Dear design office,

We equip coal mines for roadway lining, and one customer needs a tracked spraying manipulator for shotcrete. It carries the nozzle on an arm, while our own unit pumps the concrete to it by hose. Men now hold the nozzle under fresh roof, and that has to stop. We expect to take 40 machines a year.

To get underground, it must pass a gate 1.25 m wide and 2.5 m high. It may be 5.5 m long on the move and weigh 3 t ready to run. It drives itself on 20° ramps. The nozzle tip must get up to 5.5 m, and 4.5 m ahead of the arm's base. In our narrowest headings, 6 m wide, the arm must still swing past one wall with the machine in the middle.

The nozzle carries 40 kg of filled hose and a recoil of 500 N, with concrete at 10 bar. It should lay an even coat without the operator weaving it. He steers by eye from under supported roof. If command or power is lost, everything must stop and hold. The machine must not tip because somebody forgot a step.

Our hoses end in a DN65 grooved coupling for concrete, G1 for air and G1/2 for accelerator. The machine doses the accelerator itself, up to 300 L/h. The supply is 660 V three-phase on a 32 mm trailing cable, with 12 kW of drives at most. The air may hold methane, so IEC 60079 for Group I applies. Filters and oil must be changed without a crane.

We take it that you have the usual plate, machining, welding and paint shops, with outside suppliers for castings, forgings, mouldings, gears, hydraulics and electronics.

Regards,
Projects, underground equipment

The designer's answer:

## What the gate and the heading ask

The hard case is a long arm on a narrow, light machine. With the arm level and fully out, it carries its own weight, 40 kg of hose and 500 N of recoil when the jet points up. The other cases are a sideways sweep, the arm 60° down, and the ramp.

| Choice | Option | At the brief's limits | Result |
|---|---|---|---|
| Arm | Fixed beam | The wrist stands 3.7 m out; the wall is at 3 m | Cannot swing past |
| | Knuckle arm | Folds well, but a steady distance from the wall takes two joints at once, by eye | Rejected |
| | One telescopic stage | A 0.9 m stroke works, but the closed arm fills the 3 m | No reserve |
| | Two stages of 1 m | About 2.6 m swing radius with the nozzle turned upright; 5.1 m reach | Chosen, for an extra cylinder and set of pads |
| Support | Tail ballast | Acts sideways on only 435 mm of half gauge | Rejected |
| | Two splayed front legs | Move the front support from the idlers to 1,167 mm further forward | Chosen |

## Keeping it on its feet

On the tracks alone, I estimate the centre of gravity 174 mm behind the idlers with the boom closed ahead, but 15 mm in front of them at full stroke. The legs are therefore part of the safety system.

Even with the boom closed ahead, the machine would tip at about 12° nose down. So it drives with the boom back over the hood, which costs half a turn of the arm before and after each move. Closed, boom and hose weigh about 525 kg m about the slew axis. Turning them round shifts the centre of gravity by 2 × 525 / 2,590 = 0.41 m, to 0.58 m behind the idlers and as far ahead of the sprockets. It lies about 0.82 m above the floor, so the machine would tip at about 35° either way.

Each leg has an 80 mm cylinder. With the boom out ahead, the feet carry half of 25 kN, about 6.3 kN each. A leg lifts 8,700 N m / 0.90 m = 9.7 kN.

The operator selects "move" or "spray". Tracks and legs work only in "move", and only while a switch in the boom's heel finds both stages in and a contact in the slew's cam switch finds the boom within 10° of straight back. In "move" the slew is locked. Slew and stages are freed only in "spray", once both feet bear, and the controller remembers this through a power cut. A foot counts as bearing when its cylinder holds 2 MPa short of its end of stroke, so a leg hanging over a ditch does not count.

## Column, slew and luff

The boom's pivot stands 1,742 mm above the floor. The boom then swings over the 1,417 mm hood and still passes the gate.

**Luff.** Level, the load is about 134 kg × 0.8 m + 82 × 2.0 + 96 × 3.4 + 64 × 4.7 + 40 × 4.5 = 1,080 kg m, or 10.6 kN m, plus 500 N × 4.5 m. That makes 13 kN m. An 80 mm cylinder at 16 MPa pushes 80 kN on a 292 mm lever, and is rated at 19 kN m. At 60° down the lever shrinks to 126 mm and, rated alike, gives 8.2 kN m, no more than the 6 of weight and 2.2 of recoil with the arm fully out. On level ground, though, the floor stops that arm at about 26° down, where the lever is 269 mm and gives 17 kN m against about 12. Over a drop, the stages must come in first.

**Slew.** Recoil asks 500 N × 4.3 m = 2.2 kN m. A bought 85:1 worm drive gives 4.5 and leaves the rest for sloping floors. Its two seats are loose milled plates bedded on epoxy grout, which takes up the warp of the weldments, so neither frame nor column needs milling.

## Three beams and their pads

The outer beam is 180 × 250 mm in 6.35 mm plate. The next two are 147 × 217 and 118 × 188 mm in 4.76 mm plate. At full stroke the first stage's pads are 386 mm apart. About 6.5 kN m at the outer mouth's pads, with 3.3 kN of weight and recoil, puts 6.5 / 0.386 + 3.3 = 20 kN on the lower two, or 4.7 MPa on the nylon. The pads sit beside the bends, where the webs take the load. Shims set 0.4 mm of play, because welded beams are not straight.

## Aiming and circling the jet

Two helical actuators roll and tilt the head. The jet runs 392 mm off the roll axis, so recoil and hose ask (500 + 400) N × 0.39 m = 350 N m; the head's weight adds about 100. The roll actuator gives 700. The concrete inlet lies on the tilt axis, so the hanging hose has almost no lever on the 500 N m tilt.

For an even coat, a small motor swings the nozzle on a universal joint. A 20 mm crank at 329 mm gives a 3.5° cone, about 240 mm across at 1 m from the tip. Weaving with the wrist would reverse both actuators twice a second all shift.

Recoil, hose and the nozzle's own weight put up to about 290 N m on the joint, or 290 / 0.329 × 0.020 = 18 N m on the crank. Without a brake, the nozzle could drift within its cone at a stop. The motor therefore has a spring brake for 40 N m, which the pressure of its feed lets off. It adds 1.3 kg to the head.

## Oil and power in gassy air

Flows of 27 and 9 L/min at 16 MPa take 36 × 16 / 60 = 9.6 kW, so the motor is 11 kW. The dosing pump adds 0.75 kW. Motors, coils, switches and boxes are bought flameproof, and the aerial's lead is intrinsically safe. Travel drives, cylinders, actuators, valves, cooler and belts are also bought.

## How the pieces are made at 40 a year

This volume does not repay patterns or dies, so the structure is cut plate.

| Pieces | Material | Process, and what it asks |
|---|---|---|
| Frame, legs, column, beams | S355 | Laser, brake, weld; pin holes cut small and opened in line afterwards |
| Slew seat, flange ring | S355 | Cut, milled, drilled; never welded |
| Pins | 42CrMo4 | Turned, induction hardened, ground, chromed |
| Bushes | Phosphor bronze | Turned, pressed in, honed |
| Wear pads | PA6, antistatic | Milled or turned |
| Shields, hood panels | DC01 sheet | Laser, brake or rolls |
| Hood frame | S235 | Sawn tube and angle, cut plate |
| Tank | S235 | Laser, brake, weld; threads tapped before welding |
| Head and concrete pipe | S355, zinc plated | Laser, brake, sawn or turned |
| Air ring, shims | Stainless 304 | Ring turned, shims laser cut |
| Recoil springs | Spring steel | Coiled |
| Tank gasket | NBR | Laser |
| Sprockets | 450 HB wear steel | Plasma, drilled |
| Valve board | FR4 | Etched |

## Hoses that twist and stretch

Hoses rise through the middle of the slew ring and hang free to twist. A geared switch stops the slew after 275°. Six lines run along the boom's right side, with a hanging loop for each stage. The arch over the wrist has slack for the ends of roll and tilt together.

## Building and servicing it

1. Weld, bore and paint; fit tracks and legs.
2. Grout and bolt the slew seat, drive and column.
3. Mount tank, power pack and valves.
4. Lower the hood with the control box open, then wire and close the box.
5. Nest the beams on a bench and pin on the boom; add the wrist and head.
6. Run the hoses, fill and test.

With the hood on, the return filter lifts out above the tank, the strainer comes out through a side lid behind the left hatch, and a cock drains the oil below the deck.

## Check against the brief

| Target | Verdict |
|---|---|
| 1.25 m wide | Met: 1.10 m over the belts, with legs raised and the hand-tool hose tails tied in |
| 2.5 m high | Met: about 2.25 m over the wrist hoses, boom level, head hanging |
| 5.5 m long | Met: 4.93 m with boom and jet ahead, less with the boom back over the hood |
| 3 t | Met: 2.45 t dry, about 2.55 t with oil and hoses |
| 20° ramps | Pull met: 2 × 1,400 N m / 0.161 m = 17.4 kN, against 10.9 for slope and rolling drag. Tipping met by the sum above: with the boom level over the hood, it would tip at about 35°. To be tested on a ramp |
| Tip 5.5 m up, 4.5 m ahead | Met: 6.65 and 5.13 m |
| Swing past one wall at 3 m | Met on the right: about 2.6 m |
| 40 kg hose, 500 N recoil | Met by every arm drive on level ground, where the tipping margin is at least 1.6, as set out below. Beam walls and stability in a side sweep to be tested |
| 10 bar concrete | To be tested |
| Even coat | To be tested |
| Steering from under supported roof | Met for tracks and arm, by radio; open for legs and circling, which are worked by levers at the machine's rear. The buyer must tell us whether the roof there is always supported; if not, they need radio valves too |
| Stop and hold | To be tested; holding valves, track brakes and the circling motor's brake shut without oil |
| No tipping by mistake | To be tested, interlocks included: the machine drives only with the boom back over the hood, the slew stays locked until both feet bear, and the stages stay in during wide side sweeps. The switch that stops the tracks while the boom is up must still be added |
| Hose ends, cable, 300 L/h, 660 V | Met at the nozzle (76.2 mm pipe grooved for DN65, G1, G1/2), and by the 32 mm cable clamp, the 300 L/h pump and the 660 V motors. Missed at the doser: its 1/2 inch flanges need G1/2 adapters, which aren't in the model yet |
| 12 kW | Met: 11.75 kW of rated motor output |
| IEC 60079, Group I | To be tested, by certification |
| Service without a crane | Met: 325 mm of room over the tank for an element from a 200 mm bowl; strainer and drain as above |

In a full side sweep the far foot goes light. The machine would tip over the line from the near foot to the rear of its track. Against that, I estimate that the machine without its arm holds 2,080 kg × 0.53 m = 1,100 kg m. Arm, hose and recoil have 1,230 kg m about the slew axis, less 290 because the line lies outside that axis:

- Full side sweep, stages out: 1,230 − 290 = 940 kg m, a margin of only 1.2, which is too little.
- 60° from straight ahead, stages out: 1,230 × 0.78 − 290 = 670 kg m, a margin of 1.6.
- Full side sweep, stages in: 525 + 120 − 290 = 355 kg m, a margin of 3.1.

So the controller lets the slew go beyond 60° only with both stages in, and keeps them in there. Another contact in the cam switch marks the angle. On the left, the slew ends at 60° anyway.

**Limits, and points that stay open:**

- An 85° sector on the left, from 60° to 145° off straight ahead, is out of the slew's range.
- Beyond 60° to the right, the arm reaches only 3.1 m.
- Driven with the boom left up at 60° over the hood, the machine would tip at about 24°, not far above the 20° ramp. A switch that stops the tracks while the boom is up must be added.
- Where the crank runs light, or the nozzle's weight drives it, the feed's pressure falls and the circling motor's brake may drag. Its wear is still to be measured; if it is high, the brake needs a release line of its own.
- The beam walls under the pads may see about 205 MPa, still to be measured. That is below the 355 MPa yield, but fatigue must be worked out before release.
- The heat of normal spraying is not worked out yet. If all 11 kW went into the oil in air above 31 °C, the thermostat could stop the machine at 75 °C. We must ask how warm the mine's air gets, and may need a larger cooler.

design.py (build123d, millimetres) builds the pieces and their assembly, and ends with product, the parts list, where each made piece names the folder of its shop programs. Its other words: bodies: what moves as one, the first standing still; joins: how the copies of a body hold; joints: a tree, each at 0 in the pose drawn; stops: copies that meet at the end of a range; loops: pins that close a linkage; couples: gears, screws, belts and cables; cables: drawn only; order: each copy with the way it comes from, and how far; show: about six seconds of the product at work; carries: the load of its use; yearly: how many are made in a year; spec: the ratings, loads, sizes and flows of such a product; drives: what moves each axis; tools: tool points with their payload. Part 1 of 6:

FILE: design.py
"""Tracked shotcrete spraying manipulator for mine roadways.

The slew axis is the origin; the legs point to -y. Column, boom, legs and head have x along the link and z up.
"""
from functools import cache
from math import asin, atan2, cos, degrees, hypot, pi, radians, sin, tan

from build123d import *


# ---- Stock ----
T1, T2, T3, T5, T6, T8, T10, T13, T16, T19, T25, T32 = 0.91, 2.28, 3.04, 4.76, 6.35, 7.94, 9.53, 12.7, 15.88, 19.05, 25.4, 31.75
CLEAR = {3: 3.4, 6: 6.6, 8: 9, 10: 11, 12: 13.5, 16: 17.5, 20: 22}  # clearance holes
PITCH = {3: 0.5, 6: 1, 8: 1.25, 10: 1.5, 12: 1.75, 14: 1.5, 16: 2, 20: 2.5, 22: 1.5, 33: 2}  # 14, 22 and 33 are the fine threads of oil ports
HEXAGON = {6: (10, 4, 5.2), 8: (13, 5.3, 6.8), 10: (16, 6.4, 8.4), 12: (18, 7.5, 10.8), 16: (24, 10, 14.8), 20: (30, 12.5, 18)}  # across flats, head, nut
CAP_HEAD = {3: 5.5, 6: 10, 8: 13, 10: 16, 12: 18, 16: 24}
LEAD_IN, WELD_FIT = 1, 0.4
SIDES = (1, -1)  # left, right

SLEW, LUFF, STAGE_OUT, ROLL, TILT, LEG_DOWN, HATCH_OPEN = -2.5, 1.5, 680, -150, -100, 11.5, 88
SLEW_RANGE, LUFF_RANGE, STAGE_STROKE = (-215, 60), (-60, 60), 1000
ROLL_RANGE, TILT_RANGE = (-270, 90), (-120, 120)  # the roll winds its hoses half a turn each way
LEG_RANGE = (-78, 22)  # raised, the knees clear the slewing column; lowered, the feet reach 160 below the tracks

# ---- Pins and bushes ----
LEG_PIN, BOOM_PIN, MAIN_PIN = 35, 40, 50
PIN_PLAY, PIN_FLOAT, PIN_TAP = 0.1, 1, 26
WASHER_D, MAIN_WASHER_D = 60, 72
PIN_FLAT, LOCK_PLAY = {LEG_PIN: 11, BOOM_PIN: 15, MAIN_PIN: 15}, 0.2  # a bolted plate lies on a flat, so far from the axis, and keeps each pin from turning
FLAG_REACH, FLAG_TIP = {"Pin flag": 42, "Long flag": 65}, 12
PIN_HOLDER, PIN_HOLDER_BOLT, PIN_COLLAR = (30, 76), (18, 26), 6  # a pin without keepers has its flat in a slot
PRESS = 0.09  # bushes are this much over their seats, and are honed back to size once pressed in
LEG_BOSS_D, LEG_BOSS_L, LEG_SEAT, LEG_BUSH_L = 63, 160, 44, 40
HEAD_BOSS_D, HEAD_BOSS_L, HEAD_SEAT, HEAD_BUSH_L, HEAD_BUSH_RIM = 88, 173, 60, 50, (76, 3)

# ---- Main frame ----
DECK_Z, DECK_T, DECK_HALF, DECK_REAR, DECK_LIP, FRAME_T = 451, T19, 510, 1700, 12, T16
DECK_FRONT_LEFT, DECK_FRONT_RIGHT = 50, 200
FRAME_HALF, FRAME_BOTTOM, FRAME_TOP, FRAME_FRONT = 270, 236, DECK_Z - DECK_T, 0
FRAME_TAPER, TAIL_Y, TAIL_BOTTOM, BULKHEAD_Y = 1000, 1688, 350, 260
NOSE_HALF, NOSE_Y, NOSE_BEND, LEG_SPLAY = 100, -237, 25, 36
CHEEK_Y = NOSE_Y + (FRAME_HALF - NOSE_HALF) * tan(radians(LEG_SPLAY))
CROSS, CROSS_WALL, CROSS_TOP, CROSS_YS = 101.6, 6.35, 270, (480, 930)
HOSE_WAY, VALVE_WAY, VALVE_WAY_SIZE, STATION_WAY, STATION_WAY_SIZE = 180, (-168, 700), (360, 76), (-228, 1560), (90, 44)
LEAD_WAY, LEAD_WAYS, EARTH_AT = 20, ((180, 335), (235, 1306)), (-150, 975)  # for the slew switch and the case drain; earth stud

# ---- Tracks: rubber belts 230 x 72 x 46 ----
TRACK_X, TRACK_W, WHEEL_Z, WHEEL_R, IDLER_Y = 435, 230, 190, 150, 150
CARCASS, TEETH, RUN_LINKS = 22, 14, 16
LINK = 2 * pi * (WHEEL_R + CARCASS / 2) / TEETH
WHEELBASE = RUN_LINKS * LINK
SPROCKET_Y = IDLER_Y + WHEELBASE
TOOTH_R, TOOTH_ROOT, TOOTH_TIP = 167, 26, 12
TRACK_GAP = 60  # from the belt's middle to each side plate
TRACK_PLATE = dict(front=65, rear=1130, bottom=62, top=285, end_r=125)
TRACK_RIB, TRACK_RIB_TIP = (355, 80), (245, 25)  # long, deep; where its taper begins, and its depth at the end
TRACK_RIBS = ((252, 7), (186, -17.5))  # height at the rear cross beam, and slope: they pass over and under the travel motor's bolts
GUIDE_H, GUIDE_END, GUIDE_PLAY = 40, 220, 0.5  # slot for the idler's yoke, which recoils 20
TRACK_TOP_Y, YOKE_Y, SPRING_Y, SPRING_WALL_Y, SPRING_WALL_Z = 320, 345, 380, 605, 136
SPRING_D, SPRING_WIRE, SPRING_FREE, SPRING_COILS = 110, 22, 260, 6  # set to 20 kN, over the 17.4 kN that full pull in reverse puts on the idler
GREASE_RAM, GREASE_BARREL, GREASE_DEPTH, SPRING_SEAT = 40, 62, 110, 15  # the cylinder between yoke and spring that tightens the belt
TENSION_ROD, SPANNER_WAY = SPRING_WALL_Y - IDLER_Y + T16 + 50, (110, 70)
ROLLER_R, ROLLER_YS = 45, (425, 640, 855, 1070)
GUIDE_COVER_END, MUD_SLOT, MUD_SLOT_AT = 400, (150, 30), (200, 115)
ROLLER_Z = WHEEL_Z - WHEEL_R + ROLLER_R
LASHINGS = ((370, 195), (1025, 255))
DRIVE_PILOT, DRIVE_HUB, DRIVE_FLANGE, DRIVE_PCD, DRIVE_BOLTS = 130, 140, 192, 168, 8

# ---- Legs ----
LEG_ASIDE, LEG_OUT, LEG_Z = 98, 138, 298  # the hinge: along the nose's cheek, out from it, above the floor
LEG_HALF, LEG_BELLY, LEG_END = 90, 65, 970
LEG_WAIST, LEG_KNEE, LEG_TOE, LEG_HEEL = (240, 118), (375, 163), (LEG_END, 68), (850, -LEG_BELLY)
LEG_BACK_LIP, LEG_BACK_BEND, LEG_BELLY_SPAN = 42, 10, (90, 780)
LEG_BACK_L = hypot(LEG_TOE[0] - LEG_KNEE[0], LEG_TOE[1] - LEG_KNEE[1])
LEG_BACK_SLOPE = degrees(atan2(LEG_KNEE[1] - LEG_TOE[1], LEG_TOE[0] - LEG_KNEE[0]))
FOOT_PIN, LEG_ROD_PIN, LEG_RAM_PIN = (915, 2), (828, 2), (-40, 144)
LUG_HALF, LUG_R, LUG_PAD_HALF = 64, 45, 82
LEG_LEAD_Z = 60  # the pressure switch's cable goes into the nose so far above the hinge
FOOT_H = LEG_Z - FOOT_PIN[0] * sin(radians(LEG_DOWN)) + FOOT_PIN[1] * cos(radians(LEG_DOWN))
FOOT_L, FOOT_W, FOOT_LIP, FOOT_EAR_HALF, FOOT_EAR_L = 220, 215, 42, 70, 75
CLEAT_H, CLEAT_XS = 20, (-72, -36, 0, 36, 72)
FOOT_WEB_X, FOOT_WEB_H = 48, 30
LEG_RAM = dict(bore=80, tube=92, rod=45, length=410, pin=LEG_PIN, eye=58, neck=22, base_w=95, rod_w=158)

# ---- Slew drive and column ----
# The slew ring lies between two plates that are milled on their own and never welded. Each is bedded on epoxy grout, which takes up
# the warp of the weldment behind it, and its screws are tightened once the grout has set
FACING, SEAT_PILOT, PILOT_PLAY = 3, 330, 0.3  # each face is sunk so deep, and has a pilot
SEAT_PCD, SEAT_BOLTS, SEAT_SINK = 400, 16, (20, 13)  # M12 into the deck, in counterbores
SEAT_TOOLING, FLANGE_TOOLING = [[(a * x, b * y) for a in SIDES for b in SIDES] for x, y in ((150, 150), (90, 40))]  # holes to hold them by
SEAT_D, SEAT_Z = 470, DECK_Z + T25 - FACING
SLEW_D, SLEW_H, RACE_R, RACE_H, GEAR_R, BALL_D = 464, 109, 160, 80, 220, 20
SLEW_IN_PCD, SLEW_IN_BOLTS, SLEW_OUT_PCD, SLEW_OUT_BOLTS = 270, 12, 404, 16  # M16, as on a 14-inch slew drive
WORM_Y, WORM_Z, WORM_D, WORM_FACE, WORM_END, WORM_RATIO = 250, 55, 59, 175, 150, 85
WORM_SHOULDER, WORM_BEARING_D, WORM_BEARING_W = 110, 72, 22
SAE_A_PILOT, SAE_A_HOLES = 82.55, 106.4  # SAE A two-bolt face
FLANGE_D, FLANGE_Z, FLANGE_WAY = 460, SEAT_Z + SLEW_H - FACING + T13 + T25, 110
GEAR_BORE, FLANGE_FACE, KEY_WAY = 323, 444, 30  # a key reaches the ring's base screws through two ways in the flange as it slews
PIVOT_X, PIVOT_Z, COLUMN_HALF, COLUMN_HEAD_R = -174, 1742, 75, 82
COLUMN_FRONT, COLUMN_BACK, COLUMN_INSET, COLUMN_WALL_L = 160, -125, 8, 1080
COLUMN_WINDOW, COLUMN_PORT = (955, 190, 96), (245, 100, 36)  # hose ways: up the wall, long, wide
GUSSET_XS, GUSSET_H, GUSSET_L = (88, -78), 170, 85
LUFF_BASE, LUFF_LUG_HALF, LUFF_LUG_R = (240, 668), 48, 50
LUFF_RAM = dict(bore=80, tube=95, rod=50, length=728, pin=MAIN_PIN, eye=80, neck=45, base_w=62, rod_w=62)

# ---- Boom: outer, middle and inner beam, closed, from the main pin ----
BOOM_Z, BEAM_BEND, PAD_GAP, PAD_PLAY = 235, (20, 10, 10), 10, 0.4
BEAM_T, BEAM_HEEL, BEAM_MOUTH = (T6, T5, T5), (-25, 165, 265), (1665, 1805, 1945 - T16)
BEAM_W = tuple(180 - 2 * sum(BEAM_T[:k]) - 2 * k * PAD_GAP for k in range(3))
BEAM_H = tuple(250 - 2 * sum(BEAM_T[:k]) - 2 * k * PAD_GAP for k in range(3))
LUFF_ROD_PIN, HEEL_PIN_X, CHEEK_R, CHEEK_END, CHEEK_TOP = (288, 52), 105, 56, (420, 220), 325
CHEEK_BOSS_D, CHEEK_BOSS_L = 75, 58
STAGE_OFF, STAGE_BLOCK, STAGE_BOLT = 40, 40, 16  # cylinder off the axis, its block from the heel
STAGE_RAM = dict(bore=50, tube=60, rod=32, block=(60, 56), piston=50)
STAGE_SHIM, STAGE_TAP = 1.52, 24  # the blocks go in with room, and shims fill it
LINK_Y, LINK_PIPE, LINK_BOW, BANJO = 34, 10, 24, (24, 14)  # the pipes from block to block, and their eyes: across, long
HEEL_PAD_D, HEEL_PAD_SPIGOT, HEEL_PAD_X = 56, 30, 125  # round pads on the flanks
HEEL_SHIM = (42, 1)  # across, thick; shims under all pads are chosen to leave PAD_PLAY in the welded beams
MOUTH_PAD_BACK, MOUTH_PAD_BOLT = 52, 18
STRIP, STRIP_R, STRIP_T = (100, 24), 5, PAD_GAP - PAD_PLAY - T1  # the pads that carry the boom
# They bear on each beam beside its bends, where the next wall takes the load, and clear of its seams
STRIP_Y, STRIP_Z = [[size / 2 - t - bend - STRIP[1] / 2 for size, t, bend in zip(sizes, BEAM_T, BEAM_BEND)] for sizes in (BEAM_W, BEAM_H)]
HEEL_PAD_Z = [z - 20 for z in STRIP_Z]
DOUBLER_X, DOUBLER_RIM, DOUBLER_PLAY = 62, 8, 0.3  # the plates on the heels whose windows hold the corner pads
RIB_XS, RIB_H, RIB_TOP, GREASE_WAY = (1450, 1490, 1530, 1570), 10, -80, (250, 45)
INSERT_D, INSERT_SINK, INSERT_SEAT, INSERT_SPAN = 9, 13, 5, (0.1, 6.6)  # steel M6 threads in the nylon pads
COLLAR_RIM, COLLAR_TOP, SHIELD_BOLT = 20, 170, (40, 150)
SHIELD_TOP, SHIELD_HALF, SHIELD_HEEL = (217, 227, 237), (115, 125, 135), (385, 425, 465)
SHIELD_SKIRT, SHIELD_CHAMFER, SHIELD_RAKE, SHIELD_BEND, SHIELD_END_Z = 63, (70, 60), 60, 8, 129
SHIELD_END = (*BEAM_MOUTH[:2], BEAM_MOUTH[2] + T16)
SHIELD_STUD, SHIELD_WASHER = (20, 85), (35, 1.5)
PUCK_D, PUCK_X, SIDE_PUCK, PUCK_T = 30, 105, SHIELD_STUD, SHIELD_HALF[1] - SHIELD_HALF[0] - T2 - 0.25  # nylon on which each shield rides on the last
SKID, SKID_AT, SKID_PITCH = (110, 72), (85, 110), (40, 46)
CLAMP_XS, CLAMP_Z, CLAMP_L, CLAMP_H, CLAMP_BOLT = ((500, 1300, 1540), (1700,), (1945 - 20,)), -10, 40, 116, 46
HOSE_D, HOSE_ROWS, HOSE_LAYERS, CLAMP_T, CLAMP_HALF = 14, (-25, 0, 25), (13, 34), 47, 15
UNION_X, UNION_L, FERRULE_D = CLAMP_XS[0][0] - CLAMP_HALF, 170, 18  # the first clamp grips the couplings by their ferrules
LOOP_UNION_L = 80  # and so does the last
STRIKER, STRIKER_LAP, STRIKER_Z = (285, 30), 60, BEAM_H[2] / 2 - BEAM_T[2] - T10  # on the inner beam's heel; it lies over the switch only with both stages in
BOOM_SWITCH, BOOM_SWITCH_GLAND, BOOM_SWITCH_GAP, BOOM_SWITCH_BOLT = (40, 90), (36, 0, 30), 5, 11  # inside the heel plate
BOOM_SWITCH_Z = STRIKER_Z - BOOM_SWITCH_GAP - BOOM_SWITCH[0] / 2
HEEL_WINDOW_RIM, HEEL_WINDOW_TOP, HEEL_WINDOW_R = 22, 20, 50
HOOK_XS, HOOK_D, HOOK_R, HOOK_LEG = (1355, 1715, 1885), 9.525, 23, 42

# ---- Wrist ----
WRIST_HALF, WRIST_TALL, WRIST_CUT, WRIST_BOLTS = 112, 126, 55, ((92, 52), (38, 108))
CLAMP_SEAT = (BEAM_W[0] / 2, BEAM_W[1] / 2, WRIST_HALF)
WRIST_D, WRIST_WALL, WRIST_X, ROLL_X = 165.1, 6.35, 1945 + T13, 2256  # 6-inch pipe
WRIST_L = ROLL_X - T16 - WRIST_X
WRIST_WINDOWS, WRIST_WINDOW = (60, 175), (50, 28)
ROLL_BODY, ROLL_FLANGE, ROLL_PCD, ROLL_FACE = 112, 176, 146, 36
BRACKET_D, BRACKET_R, BRACKET_ANGLES, BRACKET_HALF, BRACKET_WEB_H = 126, 52, (-24, 0, 24, 156, 180, 204), 34, 100
TILT_X, TILT_FOOT, TILT_FEET, TILT_PLATE = 2480, 60, (64, 58), 156
TILT_BODY, TILT_COLLAR, TILT_FACE, TILT_PCD = 104, 116, 110, 76
BRACKET_L = TILT_X - TILT_FOOT - T13 - (ROLL_X + ROLL_FACE + T13)

# ---- Spray head: x along the jet, z along the tilt axis ----
HEAD_HALF, HEAD_BACK, HEAD_FRONT, HEAD_WALL, HEAD_BEND, HEAD_EYE = 60, -173, 150, 262, 12, 20
HEAD_CHEEK, HEAD_CORNER = ((45, 168), (-86, 168), (-146, 248)), 14
ORBIT_Z, JOINT_HALF, JOINT_BOLT, CRANK_THROW = 200, 42, 23, 20
JOINT_X = HEAD_BACK + T8 + JOINT_HALF
ORBIT_PLATE_X, ORBIT_PILOT, ORBIT_PCD, ORBIT_SHAFT, CRANK_X, CRANK_KEY = 142, 32, 48, 16, 158.5, (5, 2.3)
CRADLE_HALF, CRADLE_TOP, CRADLE_FRONT, CRADLE_TOE, CRADLE_HEEL = 55, 90, 345, 62, 42  # from the universal joint
BEARING_BALL, BEARING_FOOT, BEARING_BOLT = 8, 12, 32  # the ball and the screw heads from the cradle's wall
BEARING_REACH = CRADLE_FRONT - T8 - BEARING_BALL
ORBIT_CONE = degrees(asin(CRANK_THROW / BEARING_REACH))
HOLDER, HOLDER_WALL, HOLDER_SPAN, HOLDER_BOLTS = 63.5, 6.35, (195, 330), (220, 262, 304)
HOLDER_DRAINS, HOLDER_DRAIN_D = (42, 67, 92), 6
NUT_BAR_W = 36
PIPE_D, PIPE_BORE, PIPE_X, PIPE_L, PIPE_GROOVE = 76.2, 63.5, 123, 235, (16, 24)
JET_Z = CRADLE_TOP + HOLDER + PIPE_D / 2
FLARE_L, MIXER_L, MIXER_D, MIXER_BORE, RIM_D, RIM_T = 55, 165, 104, 85, 122, 12
RIM_TAPER, FACE_RING, FACE_RECESS, AIR_PORT = 2, (85, 3), (93, 2.3), 20  # the couplings wedge the rims onto their face seals
AIR_CHAMBER, AIR_HOLES, AIR_HOLE_D, O_RING, O_RING_GROOVE, O_RING_AT = (55, 110, 75), 8, 5, (80, 3), (80.2, 4), 30
PORT_RELIEF = (87, 24, 4)  # across, wide, ramp
TEE_PORTS, PORT_DEPTH = (((33.249, 2.309), -135, 26), ((20.955, 1.814), -36, 90)), 15  # G1 for air and G1/2 for accelerator, ISO 228; a hose nut passes over the air lever
TIP_L, TIP_ROOT, TIP_END, TIP_MOUTH, COUPLING_EAR = 370, 90, 60, 42, 86
POST_X, POST_D, POST_L = 135, 25.4, 72

# ---- Hood ----
HOOD_FRONT, HOOD_EAVE, HOOD_SHOULDER, HOOD_TOP, HOOD_FLAT, HOOD_BEND, ROOF_BEND = 360, 1223, 1310, 1417, 382, 20, 50
BAY_HALF, BAY_ANGLE, BAY_R = 350, 35, 575  # the hollow round the column
STATION_X, STATION_Y = -200, 1300  # the open corner that holds the hand valves
POST, POST_WALL, SILL_WALL, HATCH_DEPTH, HATCH_GAP, HATCH_BEND = 38.1, 3.175, 4.76, 16, 4, 2.5
HOOD_REAR = {1: DECK_REAR, -1: STATION_Y}
OPENING = {s: (HOOD_FRONT + T2 + POST, HOOD_REAR[s] - T2 - POST) for s in SIDES}
HATCH_TOP, HATCH_H = HOOD_EAVE - HATCH_GAP, HOOD_EAVE - DECK_Z - 2 * HATCH_GAP
VENT, VENT_PITCH, VENT_COLUMNS, VENT_BANKS = (55, 13), (96, 24), 11, ((66, 13), (402, 8))  # banks: from the top, rows
LATCH_Z, LATCH_CUT, LATCH_BOLT = 545, 80, 47
HINGE_OUT, HINGE_IN = 8, 170
STRUT_IN, STRUT_LOW, STRUT_HIGH, STRUT_TUBE, STRUT_EYE = 34, (485, 770), (478, 1065), 230, 12
SHELF_X, SHELF_Z, SHELF_FRONT, SHELF_LIP = -468, 990, 490, 40
HOSE_NOTCH, CABLE_NOTCH, STATION_NOTCH, NOTCH_H = (-468, -385), (425, 460), (-468, -425), 62  # at the foot of the end walls
FRONT_HOLE, ROOF_EYE, BUTTON_AT = (-440, 762), (-235, 930), (1500, 1080)
SOCKET_AT = (-87, 1120)  # on the rear wall, so that plug and cable are clear of the stop button
BOW_DEPTH, STATION_SLOT, STATION_SLOT_Z, HOOD_EARTH = 45, (260, 70), DECK_Z + 380, (-252, 940)

# ---- Power pack and electrics ----
MOTOR_X, MOTOR_FACE, MOTOR_H, MOTOR_FEET = 20, 1000, 160, (254, 210, 108)  # IEC 160M, B35
MOTOR_Z, MOTOR_FLANGE, MOTOR_PCD, MOTOR_SHAFT, BELL_L = DECK_Z + T25 + MOTOR_H, 350, 300, 42, 175
MOTOR_SPIGOT = (250, 5)  # flange FF300 to IEC 60072: it centres the bell housing, and so the pump
TANK_AT, TANK_W, TANK_L, TANK_H, TANK_BEND, TANK_EAR, TANK_LIP = (315, 860), 220, 680, 620, 10, 40, 5  # longer than high, so that its fold clears the brake's ram
FILTER_Y, THERMOSTAT_Y, BREATHER_Y, FILTER_BOWL = 150, -45, -205, 200  # on the tank's top, with 325 of room under the roof
TANK_LID, TANK_LID_AT, TANK_RIM, TANK_BOLT_ROWS = (420, 280), (-120, 190), 36, (5, 4)  # in the outer wall, behind the left hatch and beside the strainer
GASKET_T, GASKET_SET, STRAINER_THREAD = 3, 2.5, (33, 14)  # the lid's gasket: free, squeezed
GLASS_AT, GLASS_SPAN, GLASS_T = TANK_H - 125, 127, 14
DRAIN_AT, DRAIN_L, DRAIN_WAY, COCK_L = (-87, 200), 12, 40, 60  # in the tank's floor; the cock hangs under the deck, between the tracks
TANK_PORT, SPIGOT_D, SPIGOT_L, SPIGOT_IN = (30, MOTOR_Z - DECK_Z - T8), 44, 40, 8  # in the front wall
SUCTION_D, SUCTION_OUTLET, PUMP_INLET, PUMP_ELBOW = 42, (-82, 0, 36), 95, (102, 75)  # a 32 hose, in one bend from the shut-off valve to the pump's elbow
COOLER_H, FAN_D, FAN_Z, COOLER_OUTLET, COOLER_INLET = 720, 320, 400, (23, -185, 690), (-15, 120, 70)
COOLER_FACE, BAFFLE_GAP, BAFFLE_WINDOW, BAFFLE_COLUMNS = 70, 6, (310, 550), 4  # the cooler blows out through so many columns of the left hatch's slots
COOLER_AT, STARTER_AT, VALVES_AT, HAND_VALVES_AT, DOSER_AT = (360, 1456), (-312, 1090), (-330, 680), (-370, 1520), (362, 200)
FEET = {"tank": (80, TANK_L / 2 + TANK_EAR / 2), "cooler": (55, 185), "starter": (105, 170), "valves": (90, 200),
        "hand valves": (80, 135), "doser": (118, 122)}
FOOT_T = 12
BOX_AT, BOX, BOX_WALL, BOX_FLANGE, BOX_LID = (-275, 900), (500, 160, 165), 10, 16, 12  # it lies on its side on the shelf, and its lid faces the right hatch
BOX_FOOT, BOX_FEET = 18, [(s * (BOX[0] / 2 + 40), z) for s in SIDES for z in (25, 75)]
BOX_BOSS, BOSS_TAP, PLATE, PLATE_BOLT = (20, 10), 13, (470, 130), (226, 52)  # 7 of metal stay under the threads; IEC 60079-1 asks for 3
PLATE_Z = BOX_WALL + BOX_BOSS[1] + T5
BOX_UNITS = {"supply": ((-145, 0), (140, 80, 70)), "receiver": ((-10, 0), (110, 56, 34))}
BOX_UNIT_HOLES = [(at[0], at[1] + s * (size[1] / 2 + 12)) for at, size in BOX_UNITS.values() for s in SIDES]
BOARD, BOARD_T, BOARD_AT, STANDOFF = (160, 110), 1.6, (135, 0), 12
BOARD_SCREWS = [(s * x, y) for x, y in ((74, 49), (74, -49), (28, -49)) for s in SIDES]
BOARD_POSTS = [(BOARD_AT[0] + x, BOARD_AT[1] + y) for x, y in BOARD_SCREWS]
BOARD_PLUGS = {"coils": (0, -42), "supply": (-58, 42), "radio": (52, 44), "legs": (62, 30), "stop": (-71, -3), "boom": (62, 14), "blocker": (58, -42)}
AERIAL_AT, ANCHOR_AT = (-140, 790), (-190, 395)  # on the roof; on the tail plate, where the trailing cable is clamped
ANCHOR_HALF, ANCHOR_BOLT, TRAILING_D = (100, 60, 40), 36, 32


# ---- Sketches and features that the pieces share ----
def outline(*corners, on=Plane.XY):
    """A closed outline; a corner (x, y, r) is rounded."""
    with BuildSketch(on) as sketch:
        Polygon(*[corner[:2] for corner in corners], align=None)
        for x, y, r in (corner for corner in corners if len(corner) > 2 and corner[2]):
            fillet(sketch.vertices().sort_by_distance((x, y, 0))[0], r)
    return sketch.sketch


def panel(x0, x1, y0, y1, r=0, on=Plane.XY):
    return outline((x0, y0, r), (x1, y0, r), (x1, y1, r), (x0, y1, r), on=on)


def mirrored(*half):
    """The corners of an outline that is symmetric about x = 0, from those of its right half."""
    return (*half, *[(-corner[0], *corner[1:]) for corner in reversed(half) if corner[0]])


def tangent(a, b):
    """Where a band leaves circle a (x, y, r) and meets circle b, counter-clockwise."""
    heading = atan2(b[1] - a[1], b[0] - a[0]) + asin((a[2] - b[2]) / hypot(b[0] - a[0], b[1] - a[1]))
    return [Vector(x + r * sin(heading), y - r * cos(heading)) for x, y, r in (a, b)]


def wrapped(*circles, on=Plane.XY):
    """The outline that a band takes round circles (x, y, r), counter-clockwise; r = 0 is a corner."""
    runs = [tangent(a, b) for a, b in zip(circles, circles[1:] + circles[:1])]
    with BuildSketch(on) as sketch:
        with BuildLine():
            for (start, end), (onward, _) in zip(runs, runs[1:] + runs[:1]):
                Line(start, end)
                if (onward - end).length > 1e-6:
                    TangentArc(end, onward, tangent=end - start)
        make_face()
    return sketch.sketch


def folded(path, t, r, on=Plane.XY):
    """The section of a bent sheet that lies left of path; r, or a corner's third number, is the inside radius."""
    points = [Vector(*corner[:2]) for corner in path]
    ways = [(b - a).normalized() for a, b in zip(points, points[1:])]
    near, far = [], []
    for corner, point, before, after in zip(path, points, ways[:1] + ways, ways + ways[-1:]):
        shift = Vector(-before.Y - after.Y, before.X + after.X) * (t / (1 + before.dot(after)))
        turn, inside = before.cross(after).Z, corner[2] if len(corner) > 2 else r
        radii = (0, 0) if abs(turn) < 1e-9 else (inside + t, inside) if turn > 0 else (inside, inside + t)
        near.append((point.X, point.Y, radii[0]))
        far.append((point.X + shift.X, point.Y + shift.Y, radii[1]))
    return outline(*near, *reversed(far), on=on)


def discs(d, points=((0, 0),), on=Plane.XY):
    with BuildSketch(on) as sketch:
        with Locations(*points):
            Circle(d / 2)
    return sketch.sketch


def slots(length, width, points, on=Plane.XY, angle=0):
    with BuildSketch(on) as sketch:
        with Locations(*points):
            SlotOverall(length, width, rotation=angle)
    return sketch.sketch


def hexagon(across, on=Plane.XY):
    with BuildSketch(on) as sketch:
        RegularPolygon(across / 2, 6, major_radius=False)
    return sketch.sketch


def notch(span, y):
    return outline((span[0], DECK_Z), (span[1], DECK_Z), (span[1], DECK_Z + NOTCH_H, 12), (span[0], DECK_Z + NOTCH_H, 12), on=lengthwise(y))


def level(z):
    return Plane.XY.offset(z)


def lengthwise(y):
    """The upright plane at y: its x is x, its y is z, and it faces -y."""
    return Plane.XZ.offset(-y)


def crosswise(x):
    """The upright plane at x: its x is y, its y is z, and it faces +x."""
    return Plane.YZ.offset(x)


def cut(sketch, depth):
    extrude(sketch, amount=depth, mode=Mode.SUBTRACT)


def block(x0, x1, y0, y1, z0, z1, r=0, mode=Mode.ADD):
    extrude(panel(x0, x1, y0, y1, r, level(z0)), amount=z1 - z0, mode=mode)


def barrel(d, start, end, mode=Mode.ADD):
    run = Vector(end) - Vector(start)
    extrude(discs(d, on=Plane(start, z_dir=run)), amount=run.length, mode=mode)


def spun(*profile, on=Plane.XY, mode=Mode.ADD):
    """Revolves corners (r, z) about the normal of a plane."""
    section = Plane(on.origin, x_dir=on.x_dir, z_dir=-on.y_dir)
    revolve(outline(*profile, on=section), Axis(on.origin, on.z_dir), mode=mode)


def sleeve(outer, bore, length, edge=LEAD_IN):
    """The profile of a tube with all four edges chamfered."""
    a, b = bore / 2, outer / 2
    return (a + edge, 0), (b - edge, 0), (b, edge), (b, length - edge), (b - edge, length), (a + edge, length), (a, length - edge), (a, edge)


def polar(r, angles):
    return [(r * cos(radians(a)), r * sin(radians(a))) for a in angles]


def ring(pcd, count, first=0):
    return polar(pcd / 2, [first + 360 * k / count for k in range(count)])


def corners(x, y, about=(0, 0)):
    return [(about[0] + sx * x, about[1] + sy * y) for sy in SIDES for sx in SIDES]


def turned(point, angle):
    x, y = point
    return x * cos(radians(angle)) - y * sin(radians(angle)), x * sin(radians(angle)) + y * cos(radians(angle))


# ---- Sizes that follow from the linkages ----
def span(a, b):
    """Length and slope of the line from a to b."""
    return hypot(b[0] - a[0], b[1] - a[1]), degrees(atan2(b[1] - a[1], b[0] - a[0]))


def leg_span(down):
    return span(LEG_RAM_PIN, turned(LEG_ROD_PIN, -down))


def hip_place(side):
    return Pos(side * NOSE_HALF, NOSE_Y, LEG_Z) * Rot(0, 0, side * LEG_SPLAY - 90) * Pos(LEG_OUT, side * LEG_ASIDE, 0)


def leg_lead_way(side):
    """On the inside of the nose's cheek, with z pointing outward."""
    return hip_place(side) * Pos(0, 0, LEG_LEAD_Z) * crosswise(-LEG_OUT - T10).location


def luff_span(up):
    x, z = turned(LUFF_ROD_PIN, up)
    return span(LUFF_BASE, (PIVOT_X + x, PIVOT_Z + z))


def strut_span(opened):
    axis = (DECK_HALF + HINGE_OUT, HOOD_EAVE - HATCH_GAP / 2)
    x, z = turned((STRUT_HIGH[0] - axis[0], STRUT_HIGH[1] - axis[1]), opened)
    return span(STRUT_LOW, (axis[0] + x, axis[1] + z))


LEG_RAM.update(closed=leg_span(LEG_RANGE[0])[0], opened=leg_span(LEG_RANGE[1])[0])
LUFF_RAM.update(closed=luff_span(LUFF_RANGE[0])[0], opened=luff_span(LUFF_RANGE[1])[0])
COLUMN_HEAD = (PIVOT_X, PIVOT_Z - FLANGE_Z, COLUMN_HEAD_R)
FRONT_LEAN = 90 - span((COLUMN_FRONT, 0), tuple(tangent((COLUMN_FRONT, 0, 0), COLUMN_HEAD)[1]))[1]
BACK_LEAN = 90 - span((COLUMN_BACK, 0), tuple(tangent(COLUMN_HEAD, (COLUMN_BACK, 0, 0))[0]))[1]
SILL_X = DECK_HALF - HATCH_DEPTH
SILL_BOLTS = {s: [(s * (SILL_X - 23), a + 70 + (b - a - 140) * k / 2) for k in range(3)] for s, (a, b) in OPENING.items()}
STANDS = {"tank": TANK_AT, "cooler": COOLER_AT, "starter": STARTER_AT, "valves": VALVES_AT, "hand valves": HAND_VALVES_AT, "doser": DOSER_AT}
DECK_BOLTS = [hole for name, at in STANDS.items() for hole in corners(*FEET[name], at)]
SHELF_HOLES = [(BOX_AT[0] - z, BOX_AT[1] - x) for x, z in BOX_FEET]
DRIVE_HOLES = ring(DRIVE_PCD, DRIVE_BOLTS, 180 / DRIVE_BOLTS)
SLEW_IN_HOLES, SLEW_OUT_HOLES = ring(SLEW_IN_PCD, SLEW_IN_BOLTS), ring(SLEW_OUT_PCD, SLEW_OUT_BOLTS)
SEAT_HOLES = ring(SEAT_PCD, SEAT_BOLTS, 180 / SEAT_BOLTS)
SWITCH_HOLES, KEY_WAYS = [(s * 39, 0) for s in SIDES], ring(SLEW_IN_PCD, 2, 90)
BOOM_SWITCH_HOLES = [(s * BOOM_SWITCH_BOLT, 0) for s in SIDES]
SAE_A = [(0, s * SAE_A_HOLES / 2) for s in SIDES]
WRIST_HOLES = [hole for at in WRIST_BOLTS for hole in corners(*at)]
SHIELD_HOLES = [(s * SHIELD_BOLT[0], SHIELD_BOLT[1]) for s in SIDES]
ROLL_HOLES, BRACKET_HOLES, TILT_HOLES = ring(ROLL_PCD, 8, 22.5), polar(BRACKET_R, BRACKET_ANGLES), ring(TILT_PCD, 6)
ORBIT_HOLES, MOTOR_HOLES = ring(ORBIT_PCD, 3, 90), ring(MOTOR_PCD, 4, 45)
MOTOR_FOOT_YS = (MOTOR_FEET[2], MOTOR_FEET[2] + MOTOR_FEET[1])
TANK_HOLES = [((TANK_LID[0] - TANK_RIM) * (i / (TANK_BOLT_ROWS[0] - 1) - 0.5), (TANK_LID[1] - TANK_RIM) * (k / (TANK_BOLT_ROWS[1] - 1) - 0.5))
              for i in range(TANK_BOLT_ROWS[0]) for k in range(TANK_BOLT_ROWS[1]) if i in (0, TANK_BOLT_ROWS[0] - 1) or k in (0, TANK_BOLT_ROWS[1] - 1)]
GLASS_HOLES, BEARING_HOLES = [(0, s * GLASS_SPAN / 2) for s in SIDES], [(0, s * BEARING_BOLT) for s in SIDES]
FILTER_HOLES, PAD_HOLES = [(s * 58, 0) for s in SIDES], [(s * MOUTH_PAD_BOLT, 0) for s in SIDES]
SKID_HOLES = [(k * SKID_PITCH[0], s * SKID_PITCH[1] / 2) for s in SIDES for k in (-1, 0, 1)]
STAGE_HOLES, LINK_PORTS = [(0, s * STAGE_BOLT) for s in SIDES], [(0, s * LINK_Y) for s in SIDES]
RELIEF = [(d / 2, MIXER_L / 2 + s * (PORT_RELIEF[1] / 2 + ramp)) for s in SIDES for d, ramp in ((MIXER_BORE, PORT_RELIEF[2]), (PORT_RELIEF[0], 0))[::s]]
# Each kind of pin: its diameter, half its grip, the plate that locks it, and its places (x, z) with the way that the flat faces there
PINS = {"Leg pin": (LEG_PIN, LEG_HALF, "Pin flag", {(0, 0): 0, LEG_ROD_PIN: 180, FOOT_PIN: 225}),
        "Leg cylinder pin": (LEG_PIN, LUG_HALF, "Pin holder", {LEG_RAM_PIN: 270}),
        "Boom pin": (BOOM_PIN, BEAM_W[0] / 2 + T13, "Long flag", {(HEEL_PIN_X, BOOM_Z - STAGE_OFF): 90}),
        "Luff base pin": (MAIN_PIN, LUFF_LUG_HALF, "Long flag", {LUFF_BASE: 180}),
        "Main pin": (MAIN_PIN, BEAM_W[0] / 2 + T13, "Pin holder", {(0, 0): 45, LUFF_ROD_PIN: 90})}


def lock_bolts(name):
    """The bolts of a pin's locking plate, from the pin's axis; the flat faces +x."""
    d, _, plate, _ = PINS[name]
    return [(FLAG_REACH[plate], 0)] if plate in FLAG_REACH else [(PIN_FLAT[d] + LOCK_PLAY + PIN_HOLDER_BOLT[0], s * PIN_HOLDER_BOLT[1]) for s in SIDES]


def lock_holes(name, rise=0):
    """The same bolts in the link that carries the pins."""
    return [Vector(x, z + rise) + turned(bolt, angle) for (x, z), angle in PINS[name][3].items() for bolt in lock_bolts(name)]


def pin_flat(name):
    """Where a pin's flat begins and ends."""
    grip = 2 * PINS[name][1]
    return grip, grip + T6 + PIN_FLOAT


# ---- Main frame ----
@cache
def make_deck():
    lip, nose = FRAME_HALF + DECK_LIP, NOSE_Y - DECK_LIP
    flare = DECK_LIP * tan(radians(LEG_SPLAY / 2))
    cheek = nose + (lip - NOSE_HALF - flare) * tan(radians(LEG_SPLAY))
    with BuildPart() as deck:
        extrude(outline((NOSE_HALF + flare, nose, 40), (lip, cheek, 40), (lip, DECK_FRONT_LEFT, 20), (DECK_HALF, DECK_FRONT_LEFT, 20),
                        (DECK_HALF, DECK_REAR), (-DECK_HALF, DECK_REAR, 20), (-DECK_HALF, DECK_FRONT_RIGHT, 40), (-lip, FRAME_FRONT, 40),
                        (-lip, cheek, 40), (-NOSE_HALF - flare, nose, 40)), amount=DECK_T)
        cut(discs(HOSE_WAY), DECK_T)
        cut(slots(*VALVE_WAY_SIZE, [VALVE_WAY], angle=90), DECK_T)
        cut(slots(*STATION_WAY_SIZE, [STATION_WAY], angle=90), DECK_T)
        cut(discs(LEAD_WAY, LEAD_WAYS), DECK_T)
        cut(discs(DRAIN_WAY, [Vector(TANK_AT) + DRAIN_AT]), DECK_T)
        cut(discs(12, DECK_BOLTS + SEAT_HOLES), DECK_T)
        cut(discs(CLEAR[10], SILL_BOLTS[1] + SILL_BOLTS[-1]), DECK_T)
    return deck.part


@cache
def make_frame_nose():
    path = mirrored((NOSE_HALF, NOSE_Y), (FRAME_HALF, CHEEK_Y), (FRAME_HALF, FRAME_FRONT))
    with BuildPart() as nose:
        extrude(folded(path[3:] + path[:3], T10, NOSE_BEND), amount=FRAME_TOP - FRAME_BOTTOM)
        for s in SIDES:
            cut(discs(LEAD_WAY, on=Plane(Pos(0, 0, -FRAME_BOTTOM) * leg_lead_way(s))), T10)
    return nose.part


@cache
def make_nose_floor():  # closes the nose, and takes the pull of the leg lugs
    inset = T10 + WELD_FIT / 2
    with BuildPart() as floor:
        extrude(outline(*mirrored((NOSE_HALF - inset * tan(radians(LEG_SPLAY / 2)), NOSE_Y + inset, NOSE_BEND),
                                  (FRAME_HALF - inset, CHEEK_Y + inset * tan(radians(45 - LEG_SPLAY / 2)), NOSE_BEND), (FRAME_HALF - inset, FRAME_FRONT))), amount=T10)
    return floor.part


@cache
def make_frame_side():
    with BuildPart() as side:
        extrude(outline((FRAME_FRONT, FRAME_BOTTOM), (FRAME_TAPER, FRAME_BOTTOM, 100), (TAIL_Y, TAIL_BOTTOM), (TAIL_Y, FRAME_TOP),
                        (FRAME_FRONT, FRAME_TOP)), amount=FRAME_T)
        for y in CROSS_YS:
            cut(panel(y - CROSS / 2 - 0.3, y + CROSS / 2 + 0.3, CROSS_TOP - CROSS, CROSS_TOP, 2 * CROSS_WALL), FRAME_T)
    return side.part


@cache
def make_bulkhead():
    with BuildPart() as wall:
        extrude(panel(FRAME_T - FRAME_HALF, FRAME_HALF - FRAME_T, FRAME_BOTTOM, FRAME_TOP), amount=T10)
        cut(slots(260, 110, [(0, (FRAME_BOTTOM + FRAME_TOP) / 2)]), T10)
    return wall.part


@cache
def make_tail_plate():
    with BuildPart() as tail:
        extrude(panel(FRAME_T - FRAME_HALF, FRAME_HALF - FRAME_T, TAIL_BOTTOM + 10, FRAME_TOP), amount=T10)
        cut(discs(10, [(ANCHOR_AT[0] + s * ANCHOR_BOLT, ANCHOR_AT[1]) for s in SIDES]), T10)
    return tail.part


def box_tube(size, wall, length):
    """Square tube along z."""
    extrude(panel(-size / 2, size / 2, -size / 2, size / 2, 2 * wall), amount=length)
    cut(panel(wall - size / 2, size / 2 - wall, wall - size / 2, size / 2 - wall, wall), length)


@cache
def make_cross_beam():
    with BuildPart() as beam:
        box_tube(CROSS, CROSS_WALL, 2 * (TRACK_X - TRACK_GAP - T13))
    return beam.part


@cache
def make_slew_seat():
    with BuildPart() as seat:
        extrude(discs(SEAT_D), amount=T25)
        cut(discs(HOSE_WAY + 30), T25)
        cut(discs(SEAT_PILOT, on=level(T25)), -FACING)
        cut(discs(16, SLEW_IN_HOLES), T25)
        cut(discs(CLEAR[12], SEAT_HOLES), T25)
        cut(discs(SEAT_SINK[0], SEAT_HOLES, level(T25)), -SEAT_SINK[1])
        cut(discs(CLEAR[6], SEAT_TOOLING), T25)
    return seat.part


@cache
def make_motor_rail():
    with BuildPart() as rail:
        extrude(panel(-32, 32, MOTOR_FOOT_YS[0] - 45, MOTOR_FOOT_YS[1] + 45, 10), amount=T25)
        cut(discs(12, [(0, y) for y in MOTOR_FOOT_YS]), T25)
    return rail.part


@cache
def make_lug_pad():
    with BuildPart() as pad:
        extrude(panel(-LUG_PAD_HALF, LUG_PAD_HALF, FRAME_BOTTOM - LEG_Z, FRAME_TOP - LEG_Z - 8, 6), amount=T10)
        cut(discs(LEAD_WAY, [(0, LEG_LEAD_Z)]), T10)
    return pad.part


@cache
def make_leg_lug():
    back, top, bottom = T10 - LEG_OUT, FRAME_TOP - LEG_Z - DECK_LIP, FRAME_BOTTOM - LEG_Z + 6
    with BuildPart() as lug:
        extrude(wrapped((back, bottom, 0), (0, 0, LUG_R + 7), (*LEG_RAM_PIN, LUG_R - 5), (back, top - DECK_LIP, 0)), amount=T16)
        cut(discs(LEG_BOSS_D + WELD_FIT), T16)
        cut(discs(LEG_PIN, [LEG_RAM_PIN]), T16)
        cut(discs(8, lock_holes("Leg cylinder pin")), T16)
    return lug.part


# ---- Track frames ----
def track_plate_holes(t):
    cut(panel(0, GUIDE_END, WHEEL_Z - GUIDE_H / 2, WHEEL_Z + GUIDE_H / 2, 5), t)
    cut(discs(CLEAR[12], [(y, ROLLER_Z) for y in ROLLER_YS]), t)


@cache
def make_track_inner_plate():
    front, rear, bottom, top, end_r = TRACK_PLATE.values()
    with BuildPart() as plate:
        extrude(wrapped((front + 40, bottom + 40, 40), (rear, bottom, 0), (SPROCKET_Y, WHEEL_Z, end_r), (rear, top, 0), (front + 40, top - 40, 40)), amount=T13)
        track_plate_holes(T13)
        cut(slots(*SPANNER_WAY, [(SPRING_WALL_Y + T16 + SPANNER_WAY[0] / 2 + 5, WHEEL_Z)]), T13)  # for spanner and grease gun
        cut(discs(DRIVE_PILOT + 0.5, [(SPROCKET_Y, WHEEL_Z)]), T13)
        cut(discs(CLEAR[10], [(SPROCKET_Y + y, WHEEL_Z + z) for y, z in DRIVE_HOLES]), T13)
    return plate.part


@cache
def make_track_rib():  # takes the belt's pull from the travel drive into the cross beam
    (length, deep), (taper, tip) = TRACK_RIB, TRACK_RIB_TIP
    with BuildPart() as rib:
        extrude(outline((0, 0), (length, 0), (length, tip, 10), (taper, deep, 40), (0, deep)), amount=T10)
    return rib.part


@cache
def make_track_outer_plate():
    front, rear, bottom, top, _ = TRACK_PLATE.values()
    with BuildPart() as plate:
        extrude(panel(front, rear, bottom, top, 40), amount=T13)
        track_plate_holes(T13)
        cut(slots(*MUD_SLOT, [MUD_SLOT_AT]), T13)
        cut(discs(12, LASHINGS), T13)
    return plate.part


@cache
def make_guide_cover():
    front, _, bottom, top, _ = TRACK_PLATE.values()
    with BuildPart() as cover:
        extrude(outline((front + 5, bottom + 5, 35), (GUIDE_COVER_END, bottom + 5), (GUIDE_COVER_END, top - 5), (front + 5, top - 5, 35)), amount=T3)
        cut(slots(*MUD_SLOT, [MUD_SLOT_AT]), T3)
        cut(discs(CLEAR[12], LASHINGS[:1]), T3)
    return cover.part


@cache
def make_track_top():
    with BuildPart() as top:
        extrude(panel(-TRACK_GAP, TRACK_GAP, TRACK_TOP_Y, ROLLER_YS[-1] + 20), amount=T10)
    return top.part


@cache
def make_spring_wall():
    with BuildPart() as wall:
        extrude(panel(-TRACK_GAP, TRACK_GAP, SPRING_WALL_Z, TRACK_PLATE["top"] - 8 - T10), amount=T16)
        cut(discs(CLEAR[20], [(0, WHEEL_Z)]), T16)
    return wall.part


@cache
def make_sprocket():
    flank = degrees(asin(TOOTH_ROOT / 2 / WHEEL_R))
    root = WHEEL_R * cos(radians(flank)) - 1
    with BuildPart() as sprocket:
        extrude(discs(2 * WHEEL_R), amount=T25)
        with BuildSketch():
            with PolarLocations(0, TEETH):
                Polygon((root, -TOOTH_ROOT / 2), (TOOTH_R, -TOOTH_TIP / 2), (TOOTH_R, TOOTH_TIP / 2), (root, TOOTH_ROOT / 2), align=None)
        extrude(amount=T25)
        cut(discs(DRIVE_HUB + 0.5), T25)
        cut(discs(CLEAR[10], DRIVE_HOLES), T25)
    return sprocket.part


# ---- Pins, bosses and bushes ----
def pin_body(name):
    """A pin with a tapped hole in each end, for the bolt of a keeper or for a puller."""
    (d, _, plate, _), (start, end) = PINS[name], pin_flat(name)
    r, length = (d - PIN_PLAY) / 2, end if plate in FLAG_REACH else end + PIN_COLLAR
    spun((6, 0), (r - LEAD_IN, 0), (r, LEAD_IN), (r, length - LEAD_IN), (r - LEAD_IN, length), (6, length),
         (6, length - PIN_TAP), (0, length - PIN_TAP), (0, PIN_TAP), (6, PIN_TAP))
    block(PIN_FLAT[d], d, -d, d, start, end, mode=Mode.SUBTRACT)


@cache
def make_leg_pin():
    with BuildPart() as pin:
        pin_body("Leg pin")
    return pin.part


@cache
def make_leg_cylinder_pin():
    with BuildPart() as pin:
        pin_body("Leg cylinder pin")
    return pin.part


@cache
def make_luff_base_pin():
    with BuildPart() as pin:
        pin_body("Luff base pin")
    return pin.part


@cache
def make_boom_pin():
    with BuildPart() as pin:
        pin_body("Boom pin")
    return pin.part


@cache
def make_main_pin():
    with BuildPart() as pin:
        pin_body("Main pin")
    return pin.part


@cache
def make_keeper():
    with BuildPart() as washer:
        extrude(discs(WASHER_D), amount=T6)
        cut(discs(CLEAR[12]), T6)
    return washer.part


@cache
def make_main_keeper():
    with BuildPart() as washer:
        extrude(discs(MAIN_WASHER_D), amount=T6)
        cut(discs(CLEAR[12]), T6)
    return washer.part


def flag(d, across, reach):
    """Lies under a keeper; its D-shaped hole takes the pin's flat."""
    extrude(wrapped((0, 0, across / 2), (reach, 0, FLAG_TIP)), amount=T6)
    with BuildSketch() as hole:
        Circle(d / 2 + LOCK_PLAY)
        with Locations((PIN_FLAT[d] + LOCK_PLAY + d / 2, 0)):
            Rectangle(d, 2 * d, mode=Mode.SUBTRACT)
    cut(hole.sketch, T6)
    cut(discs(CLEAR[8], [(reach, 0)]), T6)


@cache
def make_pin_flag():
    with BuildPart() as plate:
        flag(LEG_PIN, WASHER_D, FLAG_REACH["Pin flag"])
    return plate.part


@cache
def make_long_flag():
    with BuildPart() as plate:
        flag(MAIN_PIN, MAIN_WASHER_D, FLAG_REACH["Long flag"])
    return plate.part


@cache
def make_pin_holder():
    (wide, long), (x, y) = PIN_HOLDER, PIN_HOLDER_BOLT
    with BuildPart() as plate:
        extrude(panel(0, wide, -long / 2, long / 2, 4), amount=T6)
        cut(discs(CLEAR[8], [(x, s * y) for s in SIDES]), T6)
    return plate.part


def greased_boss(d, seat, length):
    """The M6 hole takes a nipple that fills the room between the two bushes."""
    spun(*sleeve(d, seat, length))
    barrel(6, (0, 0, length / 2), (d / 2, 0, length / 2), Mode.SUBTRACT)


@cache
def make_leg_boss():
    with BuildPart() as boss:
        greased_boss(LEG_BOSS_D, LEG_SEAT, LEG_BOSS_L)
    return boss.part


@cache
def make_leg_bush():
    with BuildPart() as bush:
        spun(*sleeve(LEG_SEAT + PRESS, LEG_PIN, LEG_BUSH_L, LEAD_IN / 2))
    return bush.part


@cache
def make_head_boss():
    with BuildPart() as boss:
        greased_boss(HEAD_BOSS_D, HEAD_SEAT, HEAD_BOSS_L)
    return boss.part

@cache
def make_main_bush():
    rim, rim_t = HEAD_BUSH_RIM
    bore, seat, edge = MAIN_PIN / 2, (HEAD_SEAT + PRESS) / 2, LEAD_IN / 2
    with BuildPart() as bush:
        spun((bore + edge, rim_t), (rim / 2, rim_t), (rim / 2, 0), (seat, 0), (seat, edge - HEAD_BUSH_L), (seat - edge, -HEAD_BUSH_L),
             (bore + edge, -HEAD_BUSH_L), (bore, edge - HEAD_BUSH_L), (bore, rim_t - edge))
    return bush.part


@cache
def make_cheek_boss():
    with BuildPart() as boss:
        spun(*sleeve(CHEEK_BOSS_D, MAIN_PIN + 0.2, CHEEK_BOSS_L))
    return boss.part


# ---- Legs and feet ----
@cache
def make_leg_side():
    drop = turned((0, -LEG_BACK_LIP), -LEG_BACK_SLOPE)
    knee, toe = [(x + drop[0], z + drop[1]) for x, z in (LEG_KNEE, LEG_TOE)]
    with BuildPart() as side:
        extrude(wrapped((0, 0, LEG_BELLY), (*LEG_HEEL, 0), (toe[0], -25, 0), (*toe, 0), (*knee, 0), (*LEG_WAIST, 0)), amount=T10)
        extrude(outline(LEG_WAIST, knee, (LEG_KNEE[0] + drop[0] / 2, LEG_KNEE[1] + drop[1] / 2)), amount=T10)
        cut(discs(LEG_PIN, [(0, 0), LEG_ROD_PIN, FOOT_PIN]), T10)
        cut(discs(8, lock_holes("Leg pin")), T10)
    return side.part


@cache
def make_leg_back():  # one of two angles that meet in a seam along the middle
    path = (LEG_HALF, -LEG_BACK_LIP), (LEG_HALF, 0), (0, 0)
    with BuildPart() as back:
        extrude(folded(path, T6, LEG_BACK_BEND, Plane.YZ), amount=LEG_BACK_L)
    return back.part


@cache
def make_leg_belly():
    with BuildPart() as belly:
        extrude(panel(*LEG_BELLY_SPAN, T10 - LEG_HALF, LEG_HALF - T10), amount=T6)
    return belly.part


@cache
def make_foot_sole():
    rise = FOOT_LIP * sin(radians(45))
    path = mirrored((FOOT_L / 2 - rise, 0), (FOOT_L / 2, rise))
    with BuildPart() as sole:
        extrude(folded(path[2:] + path[:2], T6, LEG_BACK_BEND, lengthwise(FOOT_W / 2)), amount=FOOT_W)
    return sole.part


@cache
def make_foot_ear():
    sole = CLEAT_H + T6 - FOOT_H
    with BuildPart() as ear:
        extrude(wrapped((-FOOT_EAR_L + 10, sole, 0), (FOOT_EAR_L - 10, sole, 0), (0, 0, LUG_R)), amount=T13)
        cut(discs(LEG_BOSS_D + WELD_FIT), T13)
    return ear.part


@cache
def make_foot_web():
    with BuildPart() as web:
        extrude(panel(T13 - FOOT_EAR_HALF, FOOT_EAR_HALF - T13, 0, FOOT_WEB_H), amount=T10)
    return web.part


@cache
def make_foot_cleat():
    with BuildPart() as cleat:
        extrude(outline(*mirrored((FOOT_W / 2 - 8, 0, 4), (FOOT_W / 2, CLEAT_H))), amount=T10)
    return cleat.part


# ---- Column ----
def flange_plate(t):
    extrude(discs(FLANGE_D), amount=t)
    cut(discs(FLANGE_WAY), t)
    cut(discs(CLEAR[16], SLEW_OUT_HOLES), t)
    cut(discs(KEY_WAY, KEY_WAYS), t)


@cache
def make_column_flange():
    with BuildPart() as flange:
        flange_plate(T25)
    return flange.part


@cache
def make_flange_ring():  # the flange's face and pilot, as a plate that fits the mill
    pilot = (GEAR_BORE - PILOT_PLAY) / 2
    with BuildPart() as plate:
        flange_plate(T13)
        spun((pilot, 0), (FLANGE_FACE / 2, 0), (FLANGE_FACE / 2, FACING), (pilot, FACING), mode=Mode.SUBTRACT)
        cut(discs(CLEAR[6], FLANGE_TOOLING), T13)
    return plate.part


@cache
def make_column_side():
    with BuildPart() as side:
        extrude(wrapped((COLUMN_BACK, 0, 0), (COLUMN_FRONT, 0, 0), COLUMN_HEAD), amount=T10)
        cut(discs(HEAD_BOSS_D + WELD_FIT, [COLUMN_HEAD[:2]]), T10)
    return side.part


@cache
def make_column_front():
    height, length, width = COLUMN_PORT
    with BuildPart() as wall:
        extrude(panel(T10 - COLUMN_HALF, COLUMN_HALF - T10, 0, COLUMN_WALL_L + 40), amount=T10)
        cut(slots(length, width, [(0, height)]), T10)
    return wall.part


@cache
def make_column_back():
    height, length, width = COLUMN_WINDOW
    with BuildPart() as wall:
        extrude(panel(T10 - COLUMN_HALF, COLUMN_HALF - T10, 0, COLUMN_WALL_L + 20), amount=T10)
        cut(slots(length, width, [(0, height)], angle=90), T10)
    return wall.part


@cache
def make_gusset():
    with BuildPart() as gusset:
        extrude(outline((12, 0), (GUSSET_L, 0), (GUSSET_L, 12), (12, GUSSET_H), (0, GUSSET_H), (0, 12)), amount=T10)
    return gusset.part


@cache
def make_luff_lug():
    x, z = LUFF_BASE[0], LUFF_BASE[1] - FLANGE_Z
    wall = [(COLUMN_FRONT - COLUMN_INSET / cos(radians(FRONT_LEAN)) + h * tan(radians(FRONT_LEAN)), h, 0) for h in (z + LUFF_LUG_R + 15, 12)]
    with BuildPart() as lug:
        extrude(wrapped(*wall, (wall[1][0] + 16, 0, 0), (FLANGE_D / 2 - 12, 0, 0), (x, z, LUFF_LUG_R)), amount=T16)
        cut(discs(MAIN_PIN, [(x, z)]), T16)
        cut(discs(8, lock_holes("Luff base pin", -FLANGE_Z)), T16)
    return lug.part


# ---- Boom ----
def beam_shell(k):
    """Half of beam k, along x from its heel: a channel whose edges meet the other half's at z = 0."""
    extrude(folded(mirrored((BEAM_W[k] / 2, 0), (BEAM_W[k] / 2, BEAM_H[k] / 2)), BEAM_T[k], BEAM_BEND[k], Plane.YZ), amount=BEAM_MOUTH[k] - BEAM_HEEL[k])


def through_flanks(d, points):
    cut(discs(d, points, lengthwise(BEAM_W[0])), 2 * BEAM_W[0])


def mouth_pad_holes(k):
    xs = [BEAM_MOUTH[k] - BEAM_HEEL[k] - MOUTH_PAD_BACK + x for x, _ in PAD_HOLES]
    cut(discs(CLEAR[6], [(x, s * STRIP_Y[k + 1]) for x in xs for s in SIDES]), BEAM_H[k])
    through_flanks(CLEAR[6], [(x, STRIP_Z[k + 1]) for x in xs])


def heel_holes(k):
    through_flanks(HEEL_PAD_SPIGOT, [(HEEL_PAD_X, HEEL_PAD_Z[k])])
    through_flanks(CLEAR[12], [(STAGE_BLOCK + s * STAGE_BOLT, STAGE_OFF) for s in SIDES])


@cache
def make_outer_shell():
    with BuildPart() as shell:
        beam_shell(0)
        mouth_pad_holes(0)
        through_flanks(BOOM_PIN + 4, [(HEEL_PIN_X - BEAM_HEEL[0], STAGE_OFF)])
        through_flanks(CLEAR[20], [(GREASE_WAY[0] - BEAM_HEEL[0], GREASE_WAY[1])])
    return shell.part


@cache
def make_middle_shell():
    with BuildPart() as shell:
        beam_shell(1)
        mouth_pad_holes(1)
        heel_holes(1)
    return shell.part


@cache
def make_inner_shell():
    with BuildPart() as shell:
        beam_shell(2)
        heel_holes(2)
    return shell.part


@cache
def make_boom_cheek():
    heel = BEAM_HEEL[0] + 8
    with BuildPart() as cheek:
        extrude(outline((heel, 0), (60, -20), (150, 12, 100), (LUFF_ROD_PIN[0], -2), (LUFF_ROD_PIN[0] + 40, 20), (CHEEK_END[0] - 12, 120, 40), (*CHEEK_END, 40),
                        (CHEEK_END[0] - 90, CHEEK_TOP, 40), (heel, CHEEK_TOP, 15)), amount=T13)
        extrude(wrapped((0, 0, CHEEK_R), (110, 20, 20), (heel + 20, 130, 20)), amount=T13)
        extrude(wrapped((*LUFF_ROD_PIN, CHEEK_R), (CHEEK_END[0] - 50, 150, 30), (190, 40, 32)), amount=T13)
        cut(discs(MAIN_PIN, [(0, 0), LUFF_ROD_PIN]), T13)
        cut(discs(BOOM_PIN, [(HEEL_PIN_X, BOOM_Z - STAGE_OFF)]), T13)
        cut(discs(8, lock_holes("Boom pin") + lock_holes("Main pin")), T13)
        cut(discs(16, [(GREASE_WAY[0], BOOM_Z + GREASE_WAY[1])]), T13)
    return cheek.part
